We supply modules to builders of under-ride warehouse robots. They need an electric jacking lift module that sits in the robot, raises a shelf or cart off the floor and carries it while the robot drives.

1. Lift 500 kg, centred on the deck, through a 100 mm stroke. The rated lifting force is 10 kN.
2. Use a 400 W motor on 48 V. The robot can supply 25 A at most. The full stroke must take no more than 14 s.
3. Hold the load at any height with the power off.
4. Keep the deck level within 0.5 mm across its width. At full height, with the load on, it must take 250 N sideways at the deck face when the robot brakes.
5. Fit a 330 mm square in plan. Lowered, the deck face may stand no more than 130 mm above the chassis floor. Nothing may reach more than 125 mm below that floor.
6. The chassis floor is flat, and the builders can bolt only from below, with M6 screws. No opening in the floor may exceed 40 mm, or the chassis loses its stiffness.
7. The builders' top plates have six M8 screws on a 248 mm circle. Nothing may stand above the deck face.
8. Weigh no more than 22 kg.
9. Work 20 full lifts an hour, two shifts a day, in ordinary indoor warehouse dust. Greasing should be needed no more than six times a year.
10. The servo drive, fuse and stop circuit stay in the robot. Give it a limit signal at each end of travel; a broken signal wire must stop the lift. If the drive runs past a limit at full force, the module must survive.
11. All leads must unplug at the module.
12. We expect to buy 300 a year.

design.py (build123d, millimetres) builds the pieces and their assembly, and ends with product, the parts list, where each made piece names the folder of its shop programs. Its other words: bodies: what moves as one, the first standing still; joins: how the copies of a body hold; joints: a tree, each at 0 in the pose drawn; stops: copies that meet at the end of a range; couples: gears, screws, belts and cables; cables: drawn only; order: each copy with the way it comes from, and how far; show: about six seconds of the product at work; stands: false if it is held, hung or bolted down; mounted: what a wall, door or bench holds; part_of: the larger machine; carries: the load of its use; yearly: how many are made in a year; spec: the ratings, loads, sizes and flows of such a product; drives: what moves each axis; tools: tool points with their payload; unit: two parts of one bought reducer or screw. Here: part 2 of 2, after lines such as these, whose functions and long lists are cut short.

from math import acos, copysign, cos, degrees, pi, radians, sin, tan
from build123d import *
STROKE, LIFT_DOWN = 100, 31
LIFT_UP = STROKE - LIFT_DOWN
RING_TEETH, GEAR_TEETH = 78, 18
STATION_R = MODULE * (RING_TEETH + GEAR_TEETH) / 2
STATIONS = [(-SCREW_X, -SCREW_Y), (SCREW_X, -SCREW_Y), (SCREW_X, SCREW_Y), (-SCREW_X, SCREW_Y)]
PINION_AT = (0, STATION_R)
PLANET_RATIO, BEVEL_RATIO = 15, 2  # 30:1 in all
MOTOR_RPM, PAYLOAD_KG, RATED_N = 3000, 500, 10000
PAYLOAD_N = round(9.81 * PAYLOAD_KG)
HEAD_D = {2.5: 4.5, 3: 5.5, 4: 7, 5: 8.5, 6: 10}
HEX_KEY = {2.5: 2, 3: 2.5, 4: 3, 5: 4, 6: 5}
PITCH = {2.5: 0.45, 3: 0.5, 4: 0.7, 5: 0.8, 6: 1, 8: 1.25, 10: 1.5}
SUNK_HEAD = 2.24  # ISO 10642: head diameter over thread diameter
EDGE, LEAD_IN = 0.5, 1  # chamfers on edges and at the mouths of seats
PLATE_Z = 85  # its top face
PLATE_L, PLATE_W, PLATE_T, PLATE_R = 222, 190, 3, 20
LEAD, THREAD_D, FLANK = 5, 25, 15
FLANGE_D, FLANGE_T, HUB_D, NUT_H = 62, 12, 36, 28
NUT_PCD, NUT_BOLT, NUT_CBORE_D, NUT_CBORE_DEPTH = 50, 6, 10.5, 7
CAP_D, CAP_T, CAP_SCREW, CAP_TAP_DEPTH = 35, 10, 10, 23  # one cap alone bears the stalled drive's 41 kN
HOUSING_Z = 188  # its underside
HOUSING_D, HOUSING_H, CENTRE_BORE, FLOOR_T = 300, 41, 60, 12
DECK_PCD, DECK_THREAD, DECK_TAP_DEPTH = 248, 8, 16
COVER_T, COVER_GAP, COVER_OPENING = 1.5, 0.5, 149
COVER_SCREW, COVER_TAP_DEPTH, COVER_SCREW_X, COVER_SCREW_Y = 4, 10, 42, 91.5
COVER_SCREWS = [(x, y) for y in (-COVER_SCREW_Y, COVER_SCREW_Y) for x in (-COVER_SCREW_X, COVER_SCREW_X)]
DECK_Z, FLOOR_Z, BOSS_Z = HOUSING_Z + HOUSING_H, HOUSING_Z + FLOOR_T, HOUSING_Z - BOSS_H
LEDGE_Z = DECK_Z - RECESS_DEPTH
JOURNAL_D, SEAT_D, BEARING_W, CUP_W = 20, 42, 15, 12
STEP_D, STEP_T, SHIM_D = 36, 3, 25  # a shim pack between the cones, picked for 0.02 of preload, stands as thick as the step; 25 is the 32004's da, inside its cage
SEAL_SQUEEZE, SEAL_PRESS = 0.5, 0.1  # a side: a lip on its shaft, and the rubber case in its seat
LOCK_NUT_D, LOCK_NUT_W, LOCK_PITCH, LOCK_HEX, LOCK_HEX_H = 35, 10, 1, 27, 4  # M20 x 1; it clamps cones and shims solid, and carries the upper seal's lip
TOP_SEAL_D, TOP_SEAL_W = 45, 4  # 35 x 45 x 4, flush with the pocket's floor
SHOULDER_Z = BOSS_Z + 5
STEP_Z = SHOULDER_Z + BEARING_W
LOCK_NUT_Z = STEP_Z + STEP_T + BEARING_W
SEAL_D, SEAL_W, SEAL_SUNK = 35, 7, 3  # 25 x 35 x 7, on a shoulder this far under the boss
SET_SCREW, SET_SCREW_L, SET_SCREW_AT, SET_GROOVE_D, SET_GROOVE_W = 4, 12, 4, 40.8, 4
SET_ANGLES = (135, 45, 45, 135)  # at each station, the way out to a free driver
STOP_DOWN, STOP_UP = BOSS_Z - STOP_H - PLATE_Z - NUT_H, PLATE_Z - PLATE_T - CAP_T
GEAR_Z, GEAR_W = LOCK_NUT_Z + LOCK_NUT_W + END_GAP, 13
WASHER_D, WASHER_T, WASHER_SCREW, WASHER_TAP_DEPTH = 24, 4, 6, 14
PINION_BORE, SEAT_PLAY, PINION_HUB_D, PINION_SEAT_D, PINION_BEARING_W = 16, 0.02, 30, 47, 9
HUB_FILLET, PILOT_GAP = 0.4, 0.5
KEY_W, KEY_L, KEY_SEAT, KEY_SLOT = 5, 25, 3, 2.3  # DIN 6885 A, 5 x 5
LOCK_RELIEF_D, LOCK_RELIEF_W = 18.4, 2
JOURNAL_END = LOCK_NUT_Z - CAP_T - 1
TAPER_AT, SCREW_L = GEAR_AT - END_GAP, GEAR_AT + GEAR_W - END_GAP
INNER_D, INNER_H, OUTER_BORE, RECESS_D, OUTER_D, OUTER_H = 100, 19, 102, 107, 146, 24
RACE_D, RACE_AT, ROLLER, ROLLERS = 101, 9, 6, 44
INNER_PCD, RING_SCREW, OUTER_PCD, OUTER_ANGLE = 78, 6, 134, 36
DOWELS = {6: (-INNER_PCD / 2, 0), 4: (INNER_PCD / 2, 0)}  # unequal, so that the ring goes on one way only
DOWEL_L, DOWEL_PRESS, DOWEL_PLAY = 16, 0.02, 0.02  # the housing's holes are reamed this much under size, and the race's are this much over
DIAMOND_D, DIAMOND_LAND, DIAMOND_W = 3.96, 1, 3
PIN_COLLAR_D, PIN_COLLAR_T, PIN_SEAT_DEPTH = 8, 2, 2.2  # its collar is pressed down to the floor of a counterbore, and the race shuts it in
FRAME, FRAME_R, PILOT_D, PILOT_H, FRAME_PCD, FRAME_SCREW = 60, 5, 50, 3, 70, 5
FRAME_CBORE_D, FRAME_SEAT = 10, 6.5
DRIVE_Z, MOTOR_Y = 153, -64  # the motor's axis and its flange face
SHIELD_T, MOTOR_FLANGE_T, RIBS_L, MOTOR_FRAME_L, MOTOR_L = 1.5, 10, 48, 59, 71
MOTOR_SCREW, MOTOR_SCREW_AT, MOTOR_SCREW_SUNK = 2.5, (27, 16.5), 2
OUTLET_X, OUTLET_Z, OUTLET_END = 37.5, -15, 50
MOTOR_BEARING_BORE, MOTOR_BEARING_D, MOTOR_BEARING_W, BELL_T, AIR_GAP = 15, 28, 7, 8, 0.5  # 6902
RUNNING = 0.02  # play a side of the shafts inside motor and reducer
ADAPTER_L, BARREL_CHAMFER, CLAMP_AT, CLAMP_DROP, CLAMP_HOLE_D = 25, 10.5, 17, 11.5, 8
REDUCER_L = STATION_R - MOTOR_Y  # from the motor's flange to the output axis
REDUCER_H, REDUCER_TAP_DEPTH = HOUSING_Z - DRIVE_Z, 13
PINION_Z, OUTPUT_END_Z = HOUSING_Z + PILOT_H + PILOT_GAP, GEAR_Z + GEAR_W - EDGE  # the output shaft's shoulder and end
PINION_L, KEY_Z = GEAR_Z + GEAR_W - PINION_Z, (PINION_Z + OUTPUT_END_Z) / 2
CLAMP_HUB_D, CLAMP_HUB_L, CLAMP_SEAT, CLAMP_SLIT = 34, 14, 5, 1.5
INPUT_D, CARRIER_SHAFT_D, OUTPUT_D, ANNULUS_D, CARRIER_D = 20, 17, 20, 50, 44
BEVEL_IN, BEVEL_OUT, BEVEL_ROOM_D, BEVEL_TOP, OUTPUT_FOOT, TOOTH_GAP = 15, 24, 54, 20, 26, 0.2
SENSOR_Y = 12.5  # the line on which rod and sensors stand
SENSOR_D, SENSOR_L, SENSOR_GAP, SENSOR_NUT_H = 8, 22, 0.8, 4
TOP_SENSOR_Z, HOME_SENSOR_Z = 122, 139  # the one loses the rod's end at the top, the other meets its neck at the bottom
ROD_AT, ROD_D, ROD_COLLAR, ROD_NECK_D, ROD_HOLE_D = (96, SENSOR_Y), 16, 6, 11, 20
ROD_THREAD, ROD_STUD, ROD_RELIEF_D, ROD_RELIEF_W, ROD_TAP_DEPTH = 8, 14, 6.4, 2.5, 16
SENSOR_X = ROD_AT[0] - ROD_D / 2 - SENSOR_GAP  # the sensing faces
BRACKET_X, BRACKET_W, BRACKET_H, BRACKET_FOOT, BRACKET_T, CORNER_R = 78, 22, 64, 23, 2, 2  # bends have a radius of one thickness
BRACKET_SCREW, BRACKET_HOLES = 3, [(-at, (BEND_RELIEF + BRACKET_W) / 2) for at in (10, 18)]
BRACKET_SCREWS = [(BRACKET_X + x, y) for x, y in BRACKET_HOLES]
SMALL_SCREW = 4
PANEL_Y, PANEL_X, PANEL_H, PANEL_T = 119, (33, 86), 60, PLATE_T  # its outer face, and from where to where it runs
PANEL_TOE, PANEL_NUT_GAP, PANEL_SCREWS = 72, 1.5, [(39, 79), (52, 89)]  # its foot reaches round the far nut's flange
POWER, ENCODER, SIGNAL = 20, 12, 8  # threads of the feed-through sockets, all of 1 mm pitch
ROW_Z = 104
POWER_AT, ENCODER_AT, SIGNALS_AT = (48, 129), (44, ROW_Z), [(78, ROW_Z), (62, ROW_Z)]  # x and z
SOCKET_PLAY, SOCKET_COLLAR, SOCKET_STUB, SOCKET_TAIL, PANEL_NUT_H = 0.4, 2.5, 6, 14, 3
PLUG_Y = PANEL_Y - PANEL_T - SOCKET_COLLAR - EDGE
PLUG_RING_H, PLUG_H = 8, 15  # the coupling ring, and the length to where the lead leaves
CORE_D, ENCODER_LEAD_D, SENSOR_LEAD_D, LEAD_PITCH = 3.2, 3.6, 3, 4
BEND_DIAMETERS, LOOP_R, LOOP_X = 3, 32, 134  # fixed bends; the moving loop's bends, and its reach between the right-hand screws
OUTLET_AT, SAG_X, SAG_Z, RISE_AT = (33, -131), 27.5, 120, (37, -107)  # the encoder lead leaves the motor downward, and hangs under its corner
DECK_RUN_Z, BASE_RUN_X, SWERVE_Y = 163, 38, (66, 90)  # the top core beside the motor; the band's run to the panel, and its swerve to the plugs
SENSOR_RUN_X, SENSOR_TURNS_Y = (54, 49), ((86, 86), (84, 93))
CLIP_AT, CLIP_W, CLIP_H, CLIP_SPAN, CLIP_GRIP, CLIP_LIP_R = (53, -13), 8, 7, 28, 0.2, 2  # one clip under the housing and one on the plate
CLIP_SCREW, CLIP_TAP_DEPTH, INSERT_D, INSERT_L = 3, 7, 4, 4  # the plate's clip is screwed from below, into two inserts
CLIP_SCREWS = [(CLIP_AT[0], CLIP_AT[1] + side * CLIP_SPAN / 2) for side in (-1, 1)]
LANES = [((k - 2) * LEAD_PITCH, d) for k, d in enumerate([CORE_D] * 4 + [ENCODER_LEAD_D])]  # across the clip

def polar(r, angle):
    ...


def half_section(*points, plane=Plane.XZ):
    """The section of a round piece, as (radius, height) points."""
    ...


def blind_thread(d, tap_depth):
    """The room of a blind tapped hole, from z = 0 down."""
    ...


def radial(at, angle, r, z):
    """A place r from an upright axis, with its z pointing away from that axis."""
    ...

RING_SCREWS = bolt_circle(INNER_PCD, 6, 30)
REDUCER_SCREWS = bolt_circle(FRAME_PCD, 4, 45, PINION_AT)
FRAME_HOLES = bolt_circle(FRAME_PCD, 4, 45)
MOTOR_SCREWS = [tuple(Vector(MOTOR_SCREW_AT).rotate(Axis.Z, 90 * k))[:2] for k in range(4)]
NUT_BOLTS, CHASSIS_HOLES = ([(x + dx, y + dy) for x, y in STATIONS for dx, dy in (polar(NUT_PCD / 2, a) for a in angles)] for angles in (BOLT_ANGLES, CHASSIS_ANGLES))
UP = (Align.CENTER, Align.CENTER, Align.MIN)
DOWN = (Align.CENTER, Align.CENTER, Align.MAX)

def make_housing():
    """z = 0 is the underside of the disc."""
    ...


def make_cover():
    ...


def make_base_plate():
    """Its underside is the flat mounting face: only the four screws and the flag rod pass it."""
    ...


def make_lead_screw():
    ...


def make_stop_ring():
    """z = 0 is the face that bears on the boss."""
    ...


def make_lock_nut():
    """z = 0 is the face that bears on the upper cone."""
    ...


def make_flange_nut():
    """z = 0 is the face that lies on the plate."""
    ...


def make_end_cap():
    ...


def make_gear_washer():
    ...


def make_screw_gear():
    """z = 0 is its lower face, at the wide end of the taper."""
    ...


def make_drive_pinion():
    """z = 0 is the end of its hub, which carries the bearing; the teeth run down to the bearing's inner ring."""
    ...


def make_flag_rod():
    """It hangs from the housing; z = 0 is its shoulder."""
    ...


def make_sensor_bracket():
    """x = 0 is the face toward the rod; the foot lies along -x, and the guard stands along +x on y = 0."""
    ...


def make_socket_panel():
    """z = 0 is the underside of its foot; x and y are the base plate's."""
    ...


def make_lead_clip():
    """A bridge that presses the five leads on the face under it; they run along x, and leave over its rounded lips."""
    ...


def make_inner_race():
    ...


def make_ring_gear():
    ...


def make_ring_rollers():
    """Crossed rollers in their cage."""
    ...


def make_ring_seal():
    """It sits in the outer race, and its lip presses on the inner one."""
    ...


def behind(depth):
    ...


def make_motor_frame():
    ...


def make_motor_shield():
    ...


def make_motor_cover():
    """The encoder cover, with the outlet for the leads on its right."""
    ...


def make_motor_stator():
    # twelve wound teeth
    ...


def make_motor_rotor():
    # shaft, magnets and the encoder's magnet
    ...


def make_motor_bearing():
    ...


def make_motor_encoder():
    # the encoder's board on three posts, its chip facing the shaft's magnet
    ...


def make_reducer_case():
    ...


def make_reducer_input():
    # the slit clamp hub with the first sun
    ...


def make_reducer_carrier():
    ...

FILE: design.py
def make_reducer_output():
    # the bevel wheel and the keyed output shaft
    journal, seat, shoulder, end = OUTPUT_D / 2, (PINION_BORE - SEAT_PLAY) / 2, PINION_Z - DRIVE_Z, OUTPUT_END_Z - DRIVE_Z
    foot, back, toe, heel = RUNNING - OUTPUT_FOOT, BEVEL_TOP - RUNNING, BEVEL_IN / BEVEL_RATIO + TOOTH_GAP, BEVEL_OUT / BEVEL_RATIO + TOOTH_GAP
    with BuildPart() as shaft:
        revolve(half_section(
            (0, foot), (journal, foot), (journal, toe), (BEVEL_IN, toe), (BEVEL_OUT, heel), (BEVEL_OUT, (heel + back) / 2), (BEVEL_IN, back), (journal, back),
            (journal, shoulder), (seat, shoulder), (seat, end - EDGE), (seat - EDGE, end), (0, end)), Axis.Z)
        with BuildSketch(Plane.YZ.offset(PINION_BORE / 2 - KEY_SEAT)):
            with Locations((0, KEY_Z - DRIVE_Z)):
                SlotOverall(KEY_L, KEY_W, rotation=90)
        extrude(amount=KEY_W, mode=Mode.SUBTRACT)
        with Locations((0, 0, end)):
            add(blind_thread(WASHER_SCREW, WASHER_TAP_DEPTH), mode=Mode.SUBTRACT)
    return shaft.part


# ================================================================ bought: bearings, seals, electrics and fasteners
def make_bearing_cone():
    """32004: inner ring and rollers, the large end on z = 0."""
    bore = JOURNAL_D / 2
    with BuildPart() as cone:
        revolve(half_section(
            (bore + 0.6, 0), (15.5, 0), (15.5, 2.5), (19.45, 3.5), (16.95, 14), (13.5, 14), (13.5, BEARING_W), (bore + 0.3, BEARING_W),
            (bore, BEARING_W - 0.3), (bore, 0.6)), Axis.Z)
    return cone.part


def make_bearing_cup():
    outer, front = SEAT_D / 2, BEARING_W - CUP_W
    with BuildPart() as cup:
        revolve(half_section((19.6, front), (outer, front), (outer, BEARING_W - 0.6), (outer - 0.6, BEARING_W), (16.74, BEARING_W)), Axis.Z)
    return cup.part


def make_shim_pack():
    with BuildPart() as pack:
        Cylinder(SHIM_D / 2, STEP_T, align=UP)
        Hole(JOURNAL_D / 2 + 0.05)
    return pack.part


def make_pinion_bearing_inner():
    """6906: the inner ring."""
    bore, rim, corner = PINION_HUB_D / 2, PINION_HUB_D / 2 + 2.4, HUB_FILLET
    with BuildPart() as ring:
        revolve(half_section((bore + corner, 0), (rim, 0), (rim, PINION_BEARING_W), (bore + corner, PINION_BEARING_W), (bore, PINION_BEARING_W - corner), (bore, corner)), Axis.Z)
    return ring.part


def make_pinion_bearing_outer():
    """6906: the outer ring, with the balls between their two seals."""
    lip, rim, outer, width = PINION_HUB_D / 2 + 2.42, PINION_SEAT_D / 2 - 2.2, PINION_SEAT_D / 2, PINION_BEARING_W
    with BuildPart() as ring:
        revolve(half_section(
            (lip, EDGE), (rim, EDGE), (rim, 0), (outer - 0.3, 0), (outer, 0.3), (outer, width - 0.3), (outer - 0.3, width), (rim, width), (rim, width - EDGE), (lip, width - EDGE)), Axis.Z)
    return ring.part


def make_shaft_seal(shaft_d, seat_d, width):
    """z = 0 is its back."""
    lip, outer, back = shaft_d / 2 - SEAL_SQUEEZE, seat_d / 2 + SEAL_PRESS, width / 4
    with BuildPart() as seal:
        revolve(half_section(
            (lip + 1, 0), (outer - EDGE, 0), (outer, EDGE), (outer, width), (outer - 1.5, width), (outer - 1.5, back), (lip + 2.5, back), (lip + 2.5, 0.9 * width),
            (lip + 1, 0.9 * width), (lip, 0.7 * width), (lip, 0.6 * width), (lip + 1, back)), Axis.Z)
    return seal.part


def make_key(length):
    """It stands on x = 0, along z."""
    with BuildPart() as key:
        with BuildSketch(Plane.YZ):
            SlotOverall(length, KEY_W, rotation=90)
        extrude(amount=KEY_W)
        chamfer(key.faces().sort_by(Axis.X)[-1].edges(), 0.3)
    return key.part


def make_sensor():
    """z = 0 is the sensing face."""
    with BuildPart() as sensor:
        Cylinder(SENSOR_D / 2, SENSOR_L, align=UP)
        chamfer(sensor.edges().filter_by(GeomType.CIRCLE), EDGE)
    return sensor.part


def make_socket(d):
    """A feed-through with a keyed insert at each end; z = 0 is the panel's inner face."""
    top = SOCKET_COLLAR + SOCKET_STUB
    with BuildPart() as socket:
        with Locations((0, 0, -SOCKET_TAIL)):
            Cylinder(d / 2, SOCKET_TAIL + top, align=UP)
        chamfer(socket.edges().filter_by(GeomType.CIRCLE), EDGE)
        with BuildSketch():
            RegularPolygon(d / 2 + 2, 6, major_radius=False)
        extrude(amount=SOCKET_COLLAR)
        with BuildSketch(Plane.XY.offset(top - 5), Plane.XY.offset(-SOCKET_TAIL)):
            Circle(d / 2 - 1.2)
            with Locations((d / 2 - 1.2, 0)):
                Rectangle(2, 1.5, mode=Mode.SUBTRACT)
        extrude(amount=5, mode=Mode.SUBTRACT)
    return socket.part


def make_plug(d, lead_w):
    """z = 0 is the mouth of its coupling ring; its tail grips leads that are lead_w wide."""
    ring, floor = d / 2 + 1.5, SOCKET_STUB - EDGE
    with BuildPart() as plug:
        revolve(half_section(
            (d / 2, 0), (ring, 0), (ring, PLUG_RING_H), (d / 2, PLUG_RING_H), (d / 2, PLUG_H - 4), (lead_w / 2 + 1.5, PLUG_H), (0, PLUG_H), (0, floor), (d / 2, floor)), Axis.Z)
    return plug.part


def make_insert():
    with BuildPart() as insert:
        Cylinder(INSERT_D / 2, INSERT_L, align=DOWN)
        Hole(CLIP_SCREW / 2)
    return insert.part


def make_hex_nut(d, across_flats, height):
    with BuildPart() as nut:
        with BuildSketch():
            RegularPolygon(across_flats / 2, 6, major_radius=False)
            Circle(d / 2, mode=Mode.SUBTRACT)
        extrude(amount=height)
    return nut.part


def make_cap_screw(d, length):
    """ISO 4762."""
    head, tip = HEAD_D[d] / 2, d / 10
    with BuildPart() as screw:
        revolve(half_section((0, -length), (d / 2 - tip, -length), (d / 2, tip - length), (d / 2, 0), (head, 0), (head, d - tip), (head - tip, d), (0, d)), Axis.Z)
        with BuildSketch(Plane.XY.offset(d)):
            RegularPolygon(HEX_KEY[d] / 2, 6, major_radius=False)
        extrude(amount=-0.55 * d, mode=Mode.SUBTRACT)
    return screw.part


def make_sunk_screw(d, length, key):
    """ISO 10642."""
    head, tip = SUNK_HEAD * d / 2, d / 10
    with BuildPart() as screw:
        revolve(half_section((0, -length), (d / 2 - tip, -length), (d / 2, tip - length), (d / 2, d / 2 - head), (head, 0), (0, 0)), Axis.Z)
        with BuildSketch():
            RegularPolygon(key / 2, 6, major_radius=False)
        extrude(amount=-0.44 * d, mode=Mode.SUBTRACT)
    return screw.part


def make_set_screw(d, length):
    """ISO 4026."""
    tip = 0.12 * d
    with BuildPart() as screw:
        revolve(half_section((0, -length), (d / 2 - tip, -length), (d / 2, tip - length), (d / 2, 0), (0, 0)), Axis.Z)
        with BuildSketch():
            RegularPolygon(d / 4, 6, major_radius=False)
        extrude(amount=-d, mode=Mode.SUBTRACT)
    return screw.part


def make_pan_screw(d, length):
    """ISO 7045."""
    height, tip = 0.775 * d, d / 10
    with BuildPart() as screw:
        Cylinder(d, height, align=UP)
        fillet(screw.edges().sort_by(Axis.Z)[-1], 0.45 * d)
        revolve(half_section((0, -length), (d / 2 - tip, -length), (d / 2, tip - length), (d / 2, 0), (0, 0)), Axis.Z)
        with Locations((0, 0, height)):
            for turn in (0, 90):
                Box(1.1 * d, d / 4, d / 2, rotation=(0, 0, turn), align=DOWN, mode=Mode.SUBTRACT)
    return screw.part


def make_dowel(d):
    with BuildPart() as dowel:
        Cylinder(d / 2, DOWEL_L, align=UP)
        chamfer(dowel.edges().filter_by(GeomType.CIRCLE), d / 10)
    return dowel.part


def make_diamond_pin(d):
    """z = 0 is the underside of its collar; the shank is round, and the head's two lands face +y and -y."""
    shank, collar, head, tip, length = d / 2, PIN_COLLAR_D / 2, DIAMOND_D / 2, d / 10, DOWEL_L / 2
    top = PIN_COLLAR_T + length
    apex = head * sin(acos(DIAMOND_LAND / DIAMOND_D)) / (1 - DIAMOND_LAND / DIAMOND_W)
    with BuildPart() as pin:
        revolve(half_section(
            (0, -length), (shank - tip, -length), (shank, tip - length), (shank, 0), (collar, 0), (collar, PIN_COLLAR_T),
            (head, PIN_COLLAR_T), (head, top - tip), (head - tip, top), (0, top)), Axis.Z)
        with BuildSketch(Plane.XY.offset(PIN_COLLAR_T)):  # four flats
            Circle(d)
            Polygon((DIAMOND_W / 2, 0), (0, apex), (-DIAMOND_W / 2, 0), (0, -apex), align=None, mode=Mode.SUBTRACT)
        extrude(amount=length, mode=Mode.SUBTRACT)
    return pin.part


# ================================================================ assembly
if __name__ == "__main__":
    FLIP, TO_LEFT, TO_REAR, OUTWARD = (180, 0, 0), (0, -90, 0), (90, 0, 0), (-90, 0, 0)
    at_motor, at_reducer, at_ring = Location((0, MOTOR_Y, DRIVE_Z)), Location((*PINION_AT, DRIVE_Z)), Location((0, 0, FLOOR_Z))
    key_x, washer_z, under_plate = PINION_BORE / 2 - KEY_SEAT, GEAR_Z + GEAR_W, PLATE_Z - PLATE_T
    sensor_heights = (TOP_SENSOR_Z, HOME_SENSOR_Z)

    def copies(piece, places, z, turn=(0, 0, 0)):
        return [Location((x, y, z), turn) * piece for x, y in places]

    def on_panel(piece, places, y, turn=TO_REAR):
        return [Location((x, y, z), turn) * piece for x, z in places]

    cone, cup, motor_bearing, sensor, sensor_nut = make_bearing_cone(), make_bearing_cup(), make_motor_bearing(), make_sensor(), make_hex_nut(SENSOR_D, 13, SENSOR_NUT_H)
    flange_screw, rear_screw = make_cap_screw(FRAME_SCREW, 20), make_cap_screw(MOTOR_SCREW, 16)
    set_screw, clip, at_pinion = make_set_screw(SET_SCREW, SET_SCREW_L), make_lead_clip(), Location((*PINION_AT, PINION_Z))

    assembly = Compound(children=[
        Location((0, 0, under_plate)) * make_base_plate(),  # Base plate-1
        *copies(make_flange_nut(), STATIONS, PLATE_Z),  # Flange nut
        *copies(make_cap_screw(NUT_BOLT, 8), NUT_BOLTS, PLATE_Z + FLANGE_T - NUT_CBORE_DEPTH),  # Nut bolt
        *copies(make_lead_screw(), STATIONS, CAP_T),  # Lead screw
        *copies(make_end_cap(), STATIONS, CAP_T, FLIP),  # End cap
        *copies(make_sunk_screw(CAP_SCREW, 30, 6), STATIONS, 0, FLIP),  # End cap screw
        Location((0, 0, HOUSING_Z)) * make_housing(),  # Housing-1
        *copies(make_stop_ring(), STATIONS, BOSS_Z),  # Stop ring
        *[radial(at, angle, SET_GROOVE_D / 2 + SET_SCREW_L, BOSS_Z + SET_SCREW_AT) * set_screw for at, angle in zip(STATIONS, SET_ANGLES)],  # Set screw
        *copies(make_shaft_seal(THREAD_D, SEAL_D, SEAL_W), STATIONS, BOSS_Z - SEAL_SUNK),  # Shaft seal
        *copies(cone, STATIONS, SHOULDER_Z),  # Bearing cone
        *copies(cup, STATIONS, SHOULDER_Z),  # Bearing cup
        *copies(make_shim_pack(), STATIONS, STEP_Z),  # Shim pack
        *copies(cone, STATIONS, LOCK_NUT_Z, FLIP),  # Bearing cone
        *copies(cup, STATIONS, LOCK_NUT_Z, FLIP),  # Bearing cup
        *copies(make_lock_nut(), STATIONS, LOCK_NUT_Z),  # Lock nut
        *copies(make_shaft_seal(LOCK_NUT_D, TOP_SEAL_D, TOP_SEAL_W), STATIONS, FLOOR_Z, FLIP),  # Top seal
        *copies(make_screw_gear(), STATIONS, GEAR_Z),  # Screw gear
        Location((key_x, STATION_R, KEY_Z)) * make_key(KEY_L),  # Pinion key-1
        at_pinion * make_drive_pinion(),  # Drive pinion-1
        at_pinion * make_pinion_bearing_inner(),  # Pinion bearing inner-1
        at_pinion * make_pinion_bearing_outer(),  # Pinion bearing outer-1
        *copies(make_gear_washer(), [*STATIONS, PINION_AT], washer_z),  # Gear washer
        *copies(make_sunk_screw(WASHER_SCREW, 16, 4), [*STATIONS, PINION_AT], washer_z + WASHER_T),  # Washer screw
        at_ring * make_inner_race(),  # Inner race-1
        at_ring * make_ring_rollers(),  # Ring rollers-1
        at_ring * make_ring_gear(),  # Ring gear-1
        at_ring * make_ring_seal(),  # Ring seal-1
        *copies(make_cap_screw(RING_SCREW, 25), RING_SCREWS, FLOOR_Z + INNER_H - RING_SCREW),  # Ring screw
        Location((*DOWELS[6], FLOOR_Z - DOWEL_L / 2)) * make_dowel(6),  # Large dowel-1
        Location((*DOWELS[4], FLOOR_Z - PIN_SEAT_DEPTH)) * make_diamond_pin(4),  # Small dowel-1
        Location((0, 0, LEDGE_Z)) * make_cover(),  # Cover-1
        *copies(make_pan_screw(COVER_SCREW, 10), COVER_SCREWS, LEDGE_Z + COVER_T),  # Cover screw
        at_reducer * make_reducer_case(),  # Reducer case-1
        at_reducer * make_reducer_input(),  # Reducer input-1
        at_reducer * make_reducer_carrier(),  # Reducer carrier-1
        at_reducer * make_reducer_output(),  # Reducer output-1
        Location((-CLAMP_SEAT, MOTOR_Y + CLAMP_AT, DRIVE_Z - CLAMP_DROP), TO_LEFT) * make_cap_screw(SMALL_SCREW, 12),  # Clamp screw-1
        *copies(make_cap_screw(FRAME_SCREW, 16), REDUCER_SCREWS, HOUSING_Z + FRAME_SEAT),  # Reducer screw
        at_motor * make_motor_frame(),  # Motor frame-1
        at_motor * make_motor_shield(),  # Motor shield-1
        at_motor * make_motor_stator(),  # Motor stator-1
        at_motor * make_motor_rotor(),  # Motor rotor-1
        *[at_motor * behind(depth) * motor_bearing for depth in (0, MOTOR_FRAME_L - MOTOR_BEARING_W)],  # Motor bearing
        at_motor * make_motor_encoder(),  # Motor encoder-1
        at_motor * make_motor_cover(),  # Motor cover-1
        *[at_motor * Location((x, MOTOR_SCREW_SUNK - MOTOR_L, z), TO_REAR) * rear_screw for x, z in MOTOR_SCREWS],  # Motor cover screw
        *[at_motor * Location((x, -MOTOR_FLANGE_T, z), TO_REAR) * flange_screw for x, z in FRAME_HOLES],  # Motor screw
        Location((*ROD_AT, HOUSING_Z)) * make_flag_rod(),  # Flag rod-1
        Location((*CLIP_AT, HOUSING_Z), (0, 180, 0)) * clip,  # Lead clip-1
        Location((*CLIP_AT, PLATE_Z)) * clip,  # Lead clip-2
        *copies(make_cap_screw(CLIP_SCREW, 12), CLIP_SCREWS, HOUSING_Z - CLIP_H, FLIP),  # Clip screw
        *copies(make_insert(), CLIP_SCREWS, PLATE_Z + CLIP_H),  # Clip insert
        *copies(make_sunk_screw(CLIP_SCREW, 10, 2), CLIP_SCREWS, under_plate, FLIP),  # Base clip screw
        Location((BRACKET_X, 0, PLATE_Z)) * make_sensor_bracket(),  # Sensor bracket-1
        *copies(make_cap_screw(BRACKET_SCREW, 5), BRACKET_SCREWS, PLATE_Z + BRACKET_T),  # Bracket screw
        *[Location((SENSOR_X, SENSOR_Y, z), TO_LEFT) * sensor for z in sensor_heights],  # Limit sensor
        *[Location((x, SENSOR_Y, z), TO_LEFT) * sensor_nut for x in (BRACKET_X + SENSOR_NUT_H, BRACKET_X - BRACKET_T) for z in sensor_heights],  # Sensor nut
        Location((0, 0, PLATE_Z)) * make_socket_panel(),  # Socket panel-1
        *copies(make_cap_screw(SMALL_SCREW, 6), PANEL_SCREWS, PLATE_Z + PANEL_T),  # Panel screw
        *on_panel(make_socket(POWER), [POWER_AT], PANEL_Y - PANEL_T),  # Power socket
        *on_panel(make_socket(ENCODER), [ENCODER_AT], PANEL_Y - PANEL_T),  # Encoder socket
        *on_panel(make_socket(SIGNAL), SIGNALS_AT, PANEL_Y - PANEL_T),  # Sensor socket
        *on_panel(make_hex_nut(POWER, POWER + 4, PANEL_NUT_H), [POWER_AT], PANEL_Y, OUTWARD),  # Power socket nut
        *on_panel(make_hex_nut(ENCODER, ENCODER + 4, PANEL_NUT_H), [ENCODER_AT], PANEL_Y, OUTWARD),  # Encoder socket nut
        *on_panel(make_hex_nut(SIGNAL, SIGNAL + 3, PANEL_NUT_H), SIGNALS_AT, PANEL_Y, OUTWARD),  # Sensor socket nut
        *on_panel(make_plug(POWER, 3 * LEAD_PITCH + CORE_D), [POWER_AT], PLUG_Y),  # Power plug
        *on_panel(make_plug(ENCODER, ENCODER_LEAD_D), [ENCODER_AT], PLUG_Y),  # Encoder plug
        *on_panel(make_plug(SIGNAL, SENSOR_LEAD_D), SIGNALS_AT, PLUG_Y),  # Sensor plug
    ])


# ================================================================ product
def named(piece, *numbers):
    return [f"{piece}-{n}" for n in numbers]


def thread(d, pitch, start, end, male=False):
    return {"male": male, "d": d, "pitch": pitch, "from": list(start), "to": list(end)}


def made(folder, material, finish, *threads):
    return {"folder": folder, "material": material, "finish": finish, **({"threads": list(threads)} if threads else {})}


def bought(name, material, finish, grams, *threads):
    return {"bought": name, "material": material, "finish": finish, "grams": grams, **({"threads": list(threads)} if threads else {})}


def socket_threads(d):
    return thread(d, 1, (0, 0, 0), (0, 0, -SOCKET_TAIL), True), thread(d, 1, (0, 0, SOCKET_COLLAR), (0, 0, SOCKET_COLLAR + SOCKET_STUB), True)


def bore_thread(d, length):
    return thread(d, 1, (0, 0, 0), (0, 0, length))


def hinge(name, at, axis):
    return {"name": name, "type": "hinge", "on": "deck", "moves": name, "at": list(at), "axis": list(axis)}


def put(copies, way, travel, **more):
    return {"put": copies, "from": list(way), "travel": travel, **more}


def lead(d, finish, on_deck, on_base):
    """It runs from corner to corner. The loop's two corners are rounded to LOOP_R, the others to the least radius of a fixed lead."""
    bodies, corners = ["deck"] * len(on_deck) + ["base"] * len(on_base), [Vector(at) for at in on_deck + on_base]
    ways = [(b - a).normalized() for a, b in zip(corners, corners[1:])]
    through = [(bodies[0], corners[0], ways[0])]
    for body, corner, before, after in zip(bodies[1:], corners[1:], ways, ways[1:]):
        reach = (LOOP_R if corner.X == LOOP_X else BEND_DIAMETERS * d) * tan(radians(before.get_angle(after) / 2))
        for at, way in ((corner - before * reach, before), (corner + after * reach, after)):
            if min((at - through[-1][1]).length, (at - corners[-1]).length) > 0.5:
                through.append((body, at, way))
    through.append((bodies[-1], corners[-1], ways[-1]))
    return {"d": d, "finish": finish, "through": [(body, list(at), list(way)) for body, at, way in through]}


def band_lead(k, finish, from_motor, plug_at):
    """Lead k of the band: along the motor, through the deck's clip, round the loop, through the plate's clip, and along the reducer to its plug."""
    lane, d = CLIP_AT[1] + LANES[k][0], LANES[k][1]
    x, high, low, (plug_x, plug_z) = OUTLET_AT[0], HOUSING_Z - d / 2, PLATE_Z + d / 2, plug_at
    return lead(
        d, finish,
        [*from_motor, (x, lane, DECK_RUN_Z - k * LEAD_PITCH), (x, lane, high), (LOOP_X, lane, high)],
        [(LOOP_X, lane, low), (BASE_RUN_X, lane, low), (BASE_RUN_X, lane, base_run_z(k)), (BASE_RUN_X, SWERVE_Y[0], base_run_z(k)),
         (plug_x, SWERVE_Y[1], plug_z), (plug_x, PLUG_Y - PLUG_H, plug_z)])


def base_run_z(k):
    return POWER_AT[1] + (1.5 - k) * LEAD_PITCH


def power_core(k):
    return band_lead(k, "black rubber", [(OUTLET_AT[0], MOTOR_Y - OUTLET_END, DECK_RUN_Z - k * LEAD_PITCH)], (POWER_AT[0], base_run_z(k)))

def encoder_lead():
    k, (x, y), outlet_z = len(LANES) - 1, OUTLET_AT, DRIVE_Z + OUTLET_Z
    return band_lead(k, WRAP, [(x, y, outlet_z), (SAG_X, y, SAG_Z), (SAG_X, RISE_AT[1], SAG_Z), (*RISE_AT, DECK_RUN_Z - k * LEAD_PITCH)], ENCODER_AT)


def sensor_lead(z, x, turns, plug_x):
    """Down behind the bracket, and past the far nut's hub to its plug."""
    return lead(SENSOR_LEAD_D, "black rubber", [], [
        (SENSOR_X - SENSOR_L, SENSOR_Y, z), (x, SENSOR_Y, z), (x, SENSOR_Y, ROW_Z), (x, turns[0], ROW_Z), (plug_x, turns[1], ROW_Z), (plug_x, PLUG_Y - PLUG_H, ROW_Z)])


MOTOR = "servo motor 60 frame 48 V 400 W 11 A 3000 rpm 1.27 Nm with 16-bit encoder and high-flex leads"
REDUCER = "right-angle planetary gearbox 60 frame 30:1, 45 Nm rated, 90 Nm peak"
SLEWING_RING = "crossed roller slewing bearing 60 x 160 x 24 with hardened external gear m2 z78"
BEARING = "tapered roller bearing 32004 20 x 42 x 15"
PINION_BEARING = "ball bearing 6906-2RS 30 x 47 x 9"
BLACK_STEEL, BLACK_PAINT = "blackened steel", "#1e1f22 paint"
WRAP = "#e6e3da plastic"
FOUR = (1, 2, 3, 4)
ABOVE, BELOW, REAR, FAR, RIGHT, LEFT = (0, 0, 1), (0, 0, -1), (0, -1, 0), (0, 1, 0), (1, 0, 0), (-1, 0, 0)
MOTOR_CASE = ["Motor frame-1", "Motor shield-1", "Motor stator-1", *named("Motor bearing", 1, 2), "Motor encoder-1", "Motor cover-1"]
LIFT_SPEED = MOTOR_RPM / 60 / (PLANET_RATIO * BEVEL_RATIO) * LEAD

product = {
    "name": "AMR jacking lift module, 400 W, 48 V, 100 mm",
    "yearly": 300,
    "part_of": "under-ride warehouse robot",
    "stands": False,
    "mounted": ["Base plate-1"],
    "pieces": {
        "Housing": made("housing", "aluminium 6061-T6", "anodised aluminium", thread(ROD_THREAD, PITCH[ROD_THREAD], (*ROD_AT, 0), (*ROD_AT, ROD_TAP_DEPTH))),
        "Cover": made("cover", "steel DC01", BLACK_STEEL),
        "Base plate": made("base_plate", "mild steel S235", BLACK_PAINT),
        "Lead screw": made("lead_screw", "steel C45", "steel", thread(JOURNAL_D, LOCK_PITCH, (0, 0, JOURNAL_END + LOCK_RELIEF_W), (0, 0, TAPER_AT), True)),
        "Stop ring": made("stop_ring", "free-cutting steel 11SMnPb30", BLACK_STEEL),
        "Lock nut": made("lock_nut", "steel C45", BLACK_STEEL, thread(JOURNAL_D, LOCK_PITCH, (0, 0, 0), (0, 0, LOCK_NUT_W))),
        "Flange nut": made("flange_nut", "phosphor bronze", "#d2b07c bronze"),
        "End cap": made("end_cap", "alloy steel 42CrMo4", BLACK_STEEL),  # quenched and tempered
        "Screw gear": made("screw_gear", "steel C45", BLACK_STEEL),
        "Drive pinion": made("drive_pinion", "alloy steel 42CrMo4", BLACK_STEEL),
        "Gear washer": made("gear_washer", "free-cutting steel 11SMnPb30", BLACK_STEEL),
        "Flag rod": made("flag_rod", "free-cutting steel 11SMnPb30", BLACK_STEEL, thread(ROD_THREAD, PITCH[ROD_THREAD], (0, 0, ROD_RELIEF_W), (0, 0, ROD_STUD), True)),
        "Sensor bracket": made("sensor_bracket", "mild steel S235", BLACK_STEEL),
        "Socket panel": made("socket_panel", "mild steel S235", BLACK_STEEL),
        "Lead clip": made("lead_clip", "PA12", "black plastic"),
        "Inner race": bought(SLEWING_RING, "steel", BLACK_STEEL, 650),
        "Ring rollers": bought(SLEWING_RING, "steel", "steel", 60),
        "Ring gear": bought(SLEWING_RING, "steel", BLACK_STEEL, 1660),
        "Ring seal": bought(SLEWING_RING, "rubber NBR", "black rubber", 3),
        "Motor frame": bought(MOTOR, "aluminium", BLACK_PAINT, 240, *[thread(MOTOR_SCREW, PITCH[MOTOR_SCREW], (x, -MOTOR_FRAME_L, z), (x, BELL_T - MOTOR_FRAME_L, z)) for x, z in MOTOR_SCREWS]),
        "Motor shield": bought(MOTOR, "aluminium", "aluminium", 50),
        "Motor stator": bought(MOTOR, "steel", "copper", 350),
        "Motor rotor": bought(MOTOR, "steel", "steel", 240),
        "Motor bearing": bought(MOTOR, "steel", "steel", 17),
        "Motor encoder": bought(MOTOR, "FR4", "green plastic", 10),
        "Motor cover": bought(MOTOR, "aluminium", BLACK_PAINT, 70),
        "Reducer case": bought(REDUCER, "aluminium", BLACK_PAINT, 1500,
                               *[thread(FRAME_SCREW, PITCH[FRAME_SCREW], (x, -REDUCER_L, z), (x, REDUCER_TAP_DEPTH - REDUCER_L, z)) for x, z in FRAME_HOLES],
                               *[thread(FRAME_SCREW, PITCH[FRAME_SCREW], (x, y, REDUCER_H), (x, y, REDUCER_H - REDUCER_TAP_DEPTH)) for x, y in FRAME_HOLES]),
        "Reducer input": bought(REDUCER, "steel", "steel", 110,
                                thread(SMALL_SCREW, PITCH[SMALL_SCREW], *[(x, CLAMP_AT - REDUCER_L, -CLAMP_DROP) for x in (CLAMP_SLIT / 2, 2 * CLAMP_SEAT)])),
        "Reducer carrier": bought(REDUCER, "steel", "steel", 480),
        "Reducer output": bought(REDUCER, "steel", "steel", 290,
                                 thread(WASHER_SCREW, PITCH[WASHER_SCREW], (0, 0, OUTPUT_END_Z - DRIVE_Z), (0, 0, OUTPUT_END_Z - DRIVE_Z - WASHER_TAP_DEPTH))),
        "Bearing cone": bought(f"cone of a {BEARING}", "steel", "steel", 62),
        "Bearing cup": bought(f"cup of a {BEARING}", "steel", "steel", 35),
        "Shim pack": bought("precision shim rings 20 x 25, a pack 3 thick", "steel", "steel", 4),
        "Shaft seal": bought("radial shaft seal 25 x 35 x 7", "rubber NBR", "black rubber", 5),
        "Top seal": bought("radial shaft seal 35 x 45 x 4", "rubber NBR", "black rubber", 4),
        "Pinion bearing inner": bought(PINION_BEARING, "steel", "steel", 15),
        "Pinion bearing outer": bought(PINION_BEARING, "steel", "steel", 35),
        "Pinion key": bought("parallel key DIN 6885 A 5 x 5 x 25", "steel", "steel", 5),
        "Large dowel": {"bought": "ISO2338 6x16"},
        "Small dowel": bought("diamond locating pin, hardened, shank 4 m6 x 8, collar 8 x 2, head 3.96 x 8", "steel", "steel", 2),
        # Every screw and the lock nuts go in with medium-strength threadlocker, which no join lists
        "Nut bolt": {"bought": "ISO4762 M6x8", "finish": BLACK_STEEL},
        "Set screw": {"bought": "ISO4026 M4x12", "finish": BLACK_STEEL},
        "End cap screw": {"bought": "ISO10642 M10x30", "finish": BLACK_STEEL},  # class 12.9
        "Washer screw": {"bought": "ISO10642 M6x16", "finish": BLACK_STEEL},  # class 12.9, at 15 N m
        "Ring screw": {"bought": "ISO4762 M6x25", "finish": BLACK_STEEL},
        "Cover screw": {"bought": "ISO7045 M4x10", "finish": "stainless steel"},
        "Reducer screw": {"bought": "ISO4762 M5x16", "finish": BLACK_STEEL},
        "Motor screw": {"bought": "ISO4762 M5x20", "finish": BLACK_STEEL},
        "Motor cover screw": {"bought": "ISO4762 M2.5x16", "finish": "stainless steel"},
        "Clamp screw": {"bought": "ISO4762 M4x12", "finish": BLACK_STEEL},
        "Clip screw": {"bought": "ISO4762 M3x12", "finish": BLACK_STEEL},
        "Base clip screw": {"bought": "ISO10642 M3x10", "finish": BLACK_STEEL},
        "Clip insert": {"bought": "INSERT M3x4"},
        "Panel screw": {"bought": "ISO4762 M4x6", "finish": BLACK_STEEL},
        "Bracket screw": {"bought": "ISO4762 M3x5", "finish": BLACK_STEEL},
        "Sensor nut": {"bought": "ISO4035 M8x1"},
        "Limit sensor": bought("inductive proximity sensor M8 x 22, NPN NO, 24 V 10 mA, 2 mm", "brass", "nickel", 12, thread(SENSOR_D, 1, (0, 0, 0), (0, 0, SENSOR_L), True)),
        "Power socket": bought("feed-through socket M20, 4 pole, keyed, 25 A", "brass", "nickel", 30, *socket_threads(POWER)),
        "Encoder socket": bought("feed-through socket M12, 8 pole, A-coded, 2 A", "brass", "nickel", 14, *socket_threads(ENCODER)),
        "Sensor socket": bought("feed-through socket M8, 3 pole, keyed, 3 A", "brass", "nickel", 6, *socket_threads(SIGNAL)),
        "Power socket nut": bought("panel nut M20 x 1", "brass", "nickel", 5, bore_thread(POWER, PANEL_NUT_H)),
        "Encoder socket nut": bought("panel nut M12 x 1", "brass", "nickel", 3, bore_thread(ENCODER, PANEL_NUT_H)),
        "Sensor socket nut": bought("panel nut M8 x 1", "brass", "nickel", 1, bore_thread(SIGNAL, PANEL_NUT_H)),
        "Power plug": bought("cable plug M20, 4 pole, keyed, 25 A, with strain relief", "PA6", "black plastic", 25, bore_thread(POWER, SOCKET_STUB - EDGE)),
        "Encoder plug": bought("cable plug M12, 8 pole, A-coded, 2 A, with strain relief", "PA6", "black plastic", 10, bore_thread(ENCODER, SOCKET_STUB - EDGE)),
        "Sensor plug": bought("cable plug M8, 3 pole, keyed, 3 A, with strain relief", "PA6", "black plastic", 3, bore_thread(SIGNAL, SOCKET_STUB - EDGE)),
    },
    # Rollers and cages turn at about half the speed of their races, and the two planetary stages at speeds of their own; each goes with one body
    "bodies": {
        "base": ["Base plate-1"],
        "deck": ["Housing-1", "Cover-1", *named("Cover screw", *FOUR), *named("Bearing cup", *range(1, 9)), "Pinion bearing outer-1",
                 *[f"{piece}-{n}" for piece in ("Stop ring", "Set screw", "Shaft seal", "Top seal") for n in FOUR],
                 "Inner race-1", "Ring rollers-1", *named("Ring screw", *range(1, 7)), "Large dowel-1", "Small dowel-1",
                 "Reducer case-1", *named("Reducer screw", *FOUR), *MOTOR_CASE, *named("Motor cover screw", *FOUR), *named("Motor screw", *FOUR),
                 "Flag rod-1", "Lead clip-1", *named("Clip screw", 1, 2)],
        **{f"screw {n}": [f"{piece}-{n}" for piece in ("Lead screw", "End cap", "End cap screw", "Bearing cone", "Shim pack", "Lock nut", "Screw gear", "Gear washer", "Washer screw")]
           + [f"Bearing cone-{n + 4}"] for n in FOUR},
        "ring": ["Ring gear-1", "Ring seal-1"],
        "pinion": ["Reducer output-1", "Pinion key-1", "Drive pinion-1", "Pinion bearing inner-1", "Gear washer-5", "Washer screw-5"],
        "carrier": ["Reducer carrier-1"],
        "rotor": ["Motor rotor-1", "Reducer input-1", "Clamp screw-1"],
    },
    "joins": [
        *[[f"Bearing cone-{n}", f"Lead screw-{n}", "press"] for n in FOUR],
        *[[f"Bearing cup-{n}", "Housing-1", "press"] for n in range(1, 9)],
        # The washer's screw draws each gear 0.3 up its taper with 14 kN. That gives 140 MPa and holds 80 N m: a screw takes 6.6 at the rated force, and the stalled drive gives 65.
        *[[f"Screw gear-{n}", f"Lead screw-{n}", "press"] for n in FOUR],
        *[[f"Shaft seal-{n}", f"Stop ring-{n}", "press"] for n in FOUR],
        *[[f"Top seal-{n}", "Housing-1", "press"] for n in FOUR],
        ["Pinion bearing inner-1", "Drive pinion-1", "press"],
        *[[insert, "Lead clip-2", "press"] for insert in named("Clip insert", 1, 2)],
        ["Large dowel-1", "Housing-1", "press"], ["Small dowel-1", "Housing-1", "press"],
        ["Reducer input-1", "Motor rotor-1", "clamp"],
    ],
    # The range is the drive's, and the sensors trip 1 beyond each end.
    "joints": [
        {"name": "lift", "type": "slide", "on": "base", "moves": "deck", "at": [0, 0, HOUSING_Z], "axis": ABOVE, "range": [-LIFT_DOWN, LIFT_UP]},
        *[hinge(f"screw {n}", (x, y, STEP_Z), ABOVE) for n, (x, y) in zip(FOUR, STATIONS)],
        hinge("ring", (0, 0, FLOOR_Z + RACE_AT), ABOVE),
        hinge("pinion", (*PINION_AT, HOUSING_Z), ABOVE),
        hinge("carrier", (0, STATION_R - FRAME, DRIVE_Z), (0, 1, 0)),
        hinge("rotor", (0, MOTOR_Y, DRIVE_Z), (0, 1, 0)),
    ],
    # 5 beyond the bottom the four stop rings land on the nuts, with the motor still 2 above the plate; the screws' pull closes within each nut.
    "stops": [
        {"joint": "lift", "at": -STOP_DOWN, "between": ["Stop ring-1", "Flange nut-1"]},
        {"joint": "lift", "at": STOP_UP, "between": ["End cap-1", "Flange nut-1"]},
    ],
    "couples": [
        {"follows": "screw 1", "drive": "lift", "ratio": 360 / LEAD, "between": ["Lead screw-1", "Flange nut-1"]},
        {"follows": "ring", "drive": "screw 1", "ratio": -GEAR_TEETH / RING_TEETH, "between": ["Ring gear-1", "Screw gear-1"]},
        *[{"follows": f"screw {n}", "drive": "ring", "ratio": -RING_TEETH / GEAR_TEETH, "between": [f"Screw gear-{n}", "Ring gear-1"]} for n in FOUR[1:]],
        {"follows": "pinion", "drive": "ring", "ratio": -RING_TEETH / GEAR_TEETH, "between": ["Drive pinion-1", "Ring gear-1"]},
        {"follows": "carrier", "drive": "pinion", "ratio": BEVEL_RATIO, "between": ["Reducer carrier-1", "Reducer output-1"], "unit": True},
        {"follows": "rotor", "drive": "carrier", "ratio": PLANET_RATIO, "between": ["Reducer input-1", "Reducer carrier-1"], "unit": True},
    ],
    # NLGI 2 lithium EP grease: the screws' bearings are packed between their seals for life, the gears are greased yearly with the cover off,
    # and the bare threads every three months (monthly in dust); the rated force needs their friction under 0.2.
    # The threads' lead of 4 degrees lies under their friction angle of 6 to 9, so they hold the load without a brake.
    "drives": [{"joint": "lift", "by": ["Motor stator-1", "Motor rotor-1"], "rated": RATED_N, "peak": 2 * RATED_N, "speed": LIFT_SPEED, "brake": False}],
    "tools": [{"on": "Housing-1", "at": [0, 0, DECK_Z], "payload_kg": PAYLOAD_KG}],
    "carries": [{"on": ["Housing-1"], "newtons": PAYLOAD_N}],
    # The servo drive, its fuse and the stop contactor are in the vehicle; the leads end at the sockets in the panel on the base plate.
    # 48 V from the vehicle's battery, 11 A rated and 22 A peak: drive U, V, W and earth -> power socket (25 A) -> four single cores of 1.5 mm2 -> motor.
    # 5 V, 0.15 A from the drive: encoder input -> encoder socket -> 2 shielded pairs -> motor encoder. The drive stores the height at power-off.
    # 24 V, 20 mA from the vehicle: the drive's upper and lower limit inputs -> sensor sockets -> 3 x 0.14 mm2 -> limit sensors 1 and 2; it homes slowly on the lower one.
    # Both sensors see the flag rod within the stroke, so a broken lead stops the lift. The vehicle's stop button cuts the 48 V, and the threads hold.
    # Between the two clips the motor's five high-flex leads roll as a flat loop 225 long, one leg on the plate and one under the housing. At the bottom
    # the legs are 69 apart: a radius of 34, or 10.7 diameters of a core and 9.5 of the encoder lead. The loop is drawn with fixed bends
    # The encoder lead's sag under the motor is drawn in, so that it stays above the mounting face at the lower stop
    "cables": [
        *[power_core(k) for k in range(len(LANES) - 1)],
        encoder_lead(),
        *[sensor_lead(z, x, turns, at[0]) for z, x, turns, at in zip((TOP_SENSOR_Z, HOME_SENSOR_Z), SENSOR_RUN_X, SENSOR_TURNS_Y, SIGNALS_AT)],
    ],
    "order": [
        {"put": ["Base plate-1"]},
        put(named("Flange nut", *FOUR), ABOVE, 10),
        # Tightened here for good, as the spigots locate the nuts: 3 N m, or 2.5 kN of the 4.2 that the plate's thread bears.
        # They take no pull: the load presses each nut on the plate, and the vehicle's bolts clamp it there by 9 of thread in its flange.
        put(named("Nut bolt", *range(1, 9)), ABOVE, 25),
        {"group": "sockets", "steps": [
            {"put": ["Socket panel-1"]},
            put(["Power socket-1", "Encoder socket-1", *named("Sensor socket", 1, 2)], REAR, 20),
            put(["Power socket nut-1", "Encoder socket nut-1", *named("Sensor socket nut", 1, 2)], FAR, 15)]},
        put(["@sockets"], ABOVE, 20),
        put(named("Panel screw", 1, 2), ABOVE, 10),
        put(["Sensor bracket-1"], ABOVE, 20),
        put(named("Bracket screw", 1, 2), ABOVE, 10),
        put(named("Limit sensor", 1, 2), LEFT, 15),
        put(named("Sensor nut", 1, 2), RIGHT, 10),
        put(named("Sensor nut", 3, 4), LEFT, 15),
        put(named("Sensor plug", 1, 2), REAR, 10),
        *[{"group": f"stop {n}", "steps": [{"put": [f"Stop ring-{n}"]}, put([f"Shaft seal-{n}"], ABOVE, 12)]} for n in FOUR],
        *[{"group": f"spindle {n}", "steps": [
            {"put": [f"Lead screw-{n}"]},
            put([f"@stop {n}"], ABOVE, 72),
            put([f"Bearing cone-{n}"], ABOVE, 60),
            put([f"Shim pack-{n}"], ABOVE, 45)]} for n in FOUR],
        *[put([f"@spindle {n}"], ABOVE, 105, lead=LEAD, at=[x, y, PLATE_Z]) for n, (x, y) in zip(FOUR, STATIONS)],
        {"group": "pinion", "steps": [{"put": ["Drive pinion-1"]}, put(["Pinion bearing inner-1", "Pinion bearing outer-1"], BELOW, 12)]},
        {"group": "drive", "steps": [
            {"put": ["Reducer case-1", "Reducer input-1", "Reducer carrier-1", "Reducer output-1"]},
            put([*MOTOR_CASE, "Motor rotor-1"], REAR, 35),
            put(named("Motor cover screw", *FOUR), REAR, 20),  # they come fitted in the motor
            put(named("Motor screw", *FOUR), REAR, 70),
            put(["Clamp screw-1"], LEFT, 40),
            put(["Pinion key-1"], RIGHT, 10),
            put(["@pinion"], ABOVE, 30),
            put(["Gear washer-5"], ABOVE, 10),
            put(["Washer screw-5"], ABOVE, 20)]},
        {"group": "head", "steps": [
            {"put": ["Housing-1"]},
            put(named("Bearing cup", *FOUR), BELOW, 25),
            put(named("Bearing cup", 5, 6, 7, 8), ABOVE, 50),
            put(["Large dowel-1", "Small dowel-1"], ABOVE, 40),  # the diamond pin is held by its flats, with its lands square to the line of the dowels
            put(["@drive"], BELOW, 70),
            put(named("Reducer screw", *FOUR), ABOVE, 55),
            put(["Lead clip-1"], BELOW, 35),
            put(named("Clip screw", 1, 2), BELOW, 20)]},
        # Nothing is pressed in this step: the cones centre themselves in their cups, and the bosses come to rest on the stop rings
        put(["@head"], ABOVE, 100),
        *[put([f"Set screw-{n}"], (*polar(1, angle), 0), 15) for n, angle in zip(FOUR, SET_ANGLES)],
        put(named("Bearing cone", 5, 6, 7, 8), ABOVE, 50),
        put(named("Lock nut", *FOUR), ABOVE, 35),  # 60 N m with a 27 mm socket, against a blade in the screw's slot
        put(named("Top seal", *FOUR), ABOVE, 35),
        put(["Inner race-1", "Ring rollers-1", "Ring gear-1", "Ring seal-1"], ABOVE, 35),
        put(named("Ring screw", *range(1, 7)), ABOVE, 45),
        # Levelling: with the deck on its four stop rings, each screw is turned upward by its slot until a dial gauge on the deck beside it rises by 0.02.
        # Its gear is then laid against the ring's driving flank and drawn tight, so all four screws lift, and all four stops land, together.
        put(named("Screw gear", *FOUR), ABOVE, 30),
        put(named("Gear washer", *FOUR), ABOVE, 15),
        put(named("Washer screw", *FOUR), ABOVE, 20),
        put(["Cover-1"], ABOVE, 10),
        put(named("Cover screw", *FOUR), ABOVE, 15),
        put(named("End cap", *FOUR), BELOW, 10),
        put(named("End cap screw", *FOUR), BELOW, 35),
        put(["Flag rod-1"], BELOW, 125),
        {"group": "clip", "steps": [{"put": ["Lead clip-2"]}, put(named("Clip insert", 1, 2), ABOVE, 10)]},
        {"put": ["@clip"], "path": [[0, 0, 15], [0, -7, 0], [110, 0, 0]]},
        put(named("Base clip screw", 1, 2), BELOW, 15),
        {"put": ["Encoder plug-1"], "path": [[0, -10, 0], [-200, 0, 0]]},
        {"put": ["Power plug-1"], "path": [[0, -10, 0], [110, 0, 0]]},
    ],
    "show": [
        {"move": {"lift": -LIFT_DOWN}, "seconds": 1},
        {"move": {"lift": LIFT_UP}, "seconds": 3},
        {"move": {"lift": 0}, "seconds": 2},
    ],
    "spec": {
        "size": [HOUSING_D, HOUSING_D, DECK_Z],
        "grams": 19700,
        "volts": 48,
        "watts": 400,
        "mates": [["Housing-1", f"PCD {DECK_PCD}"]],
        "work": [{"drive": "lift", "by": "motor", "out": "lift", "travel": STROKE, "newtons": PAYLOAD_N, "rated": RATED_N}],
        "loads": [{"on": "Housing-1", "newtons": PAYLOAD_N, "way": BELOW, "at": [0, 0, DECK_Z]}],
    },
}
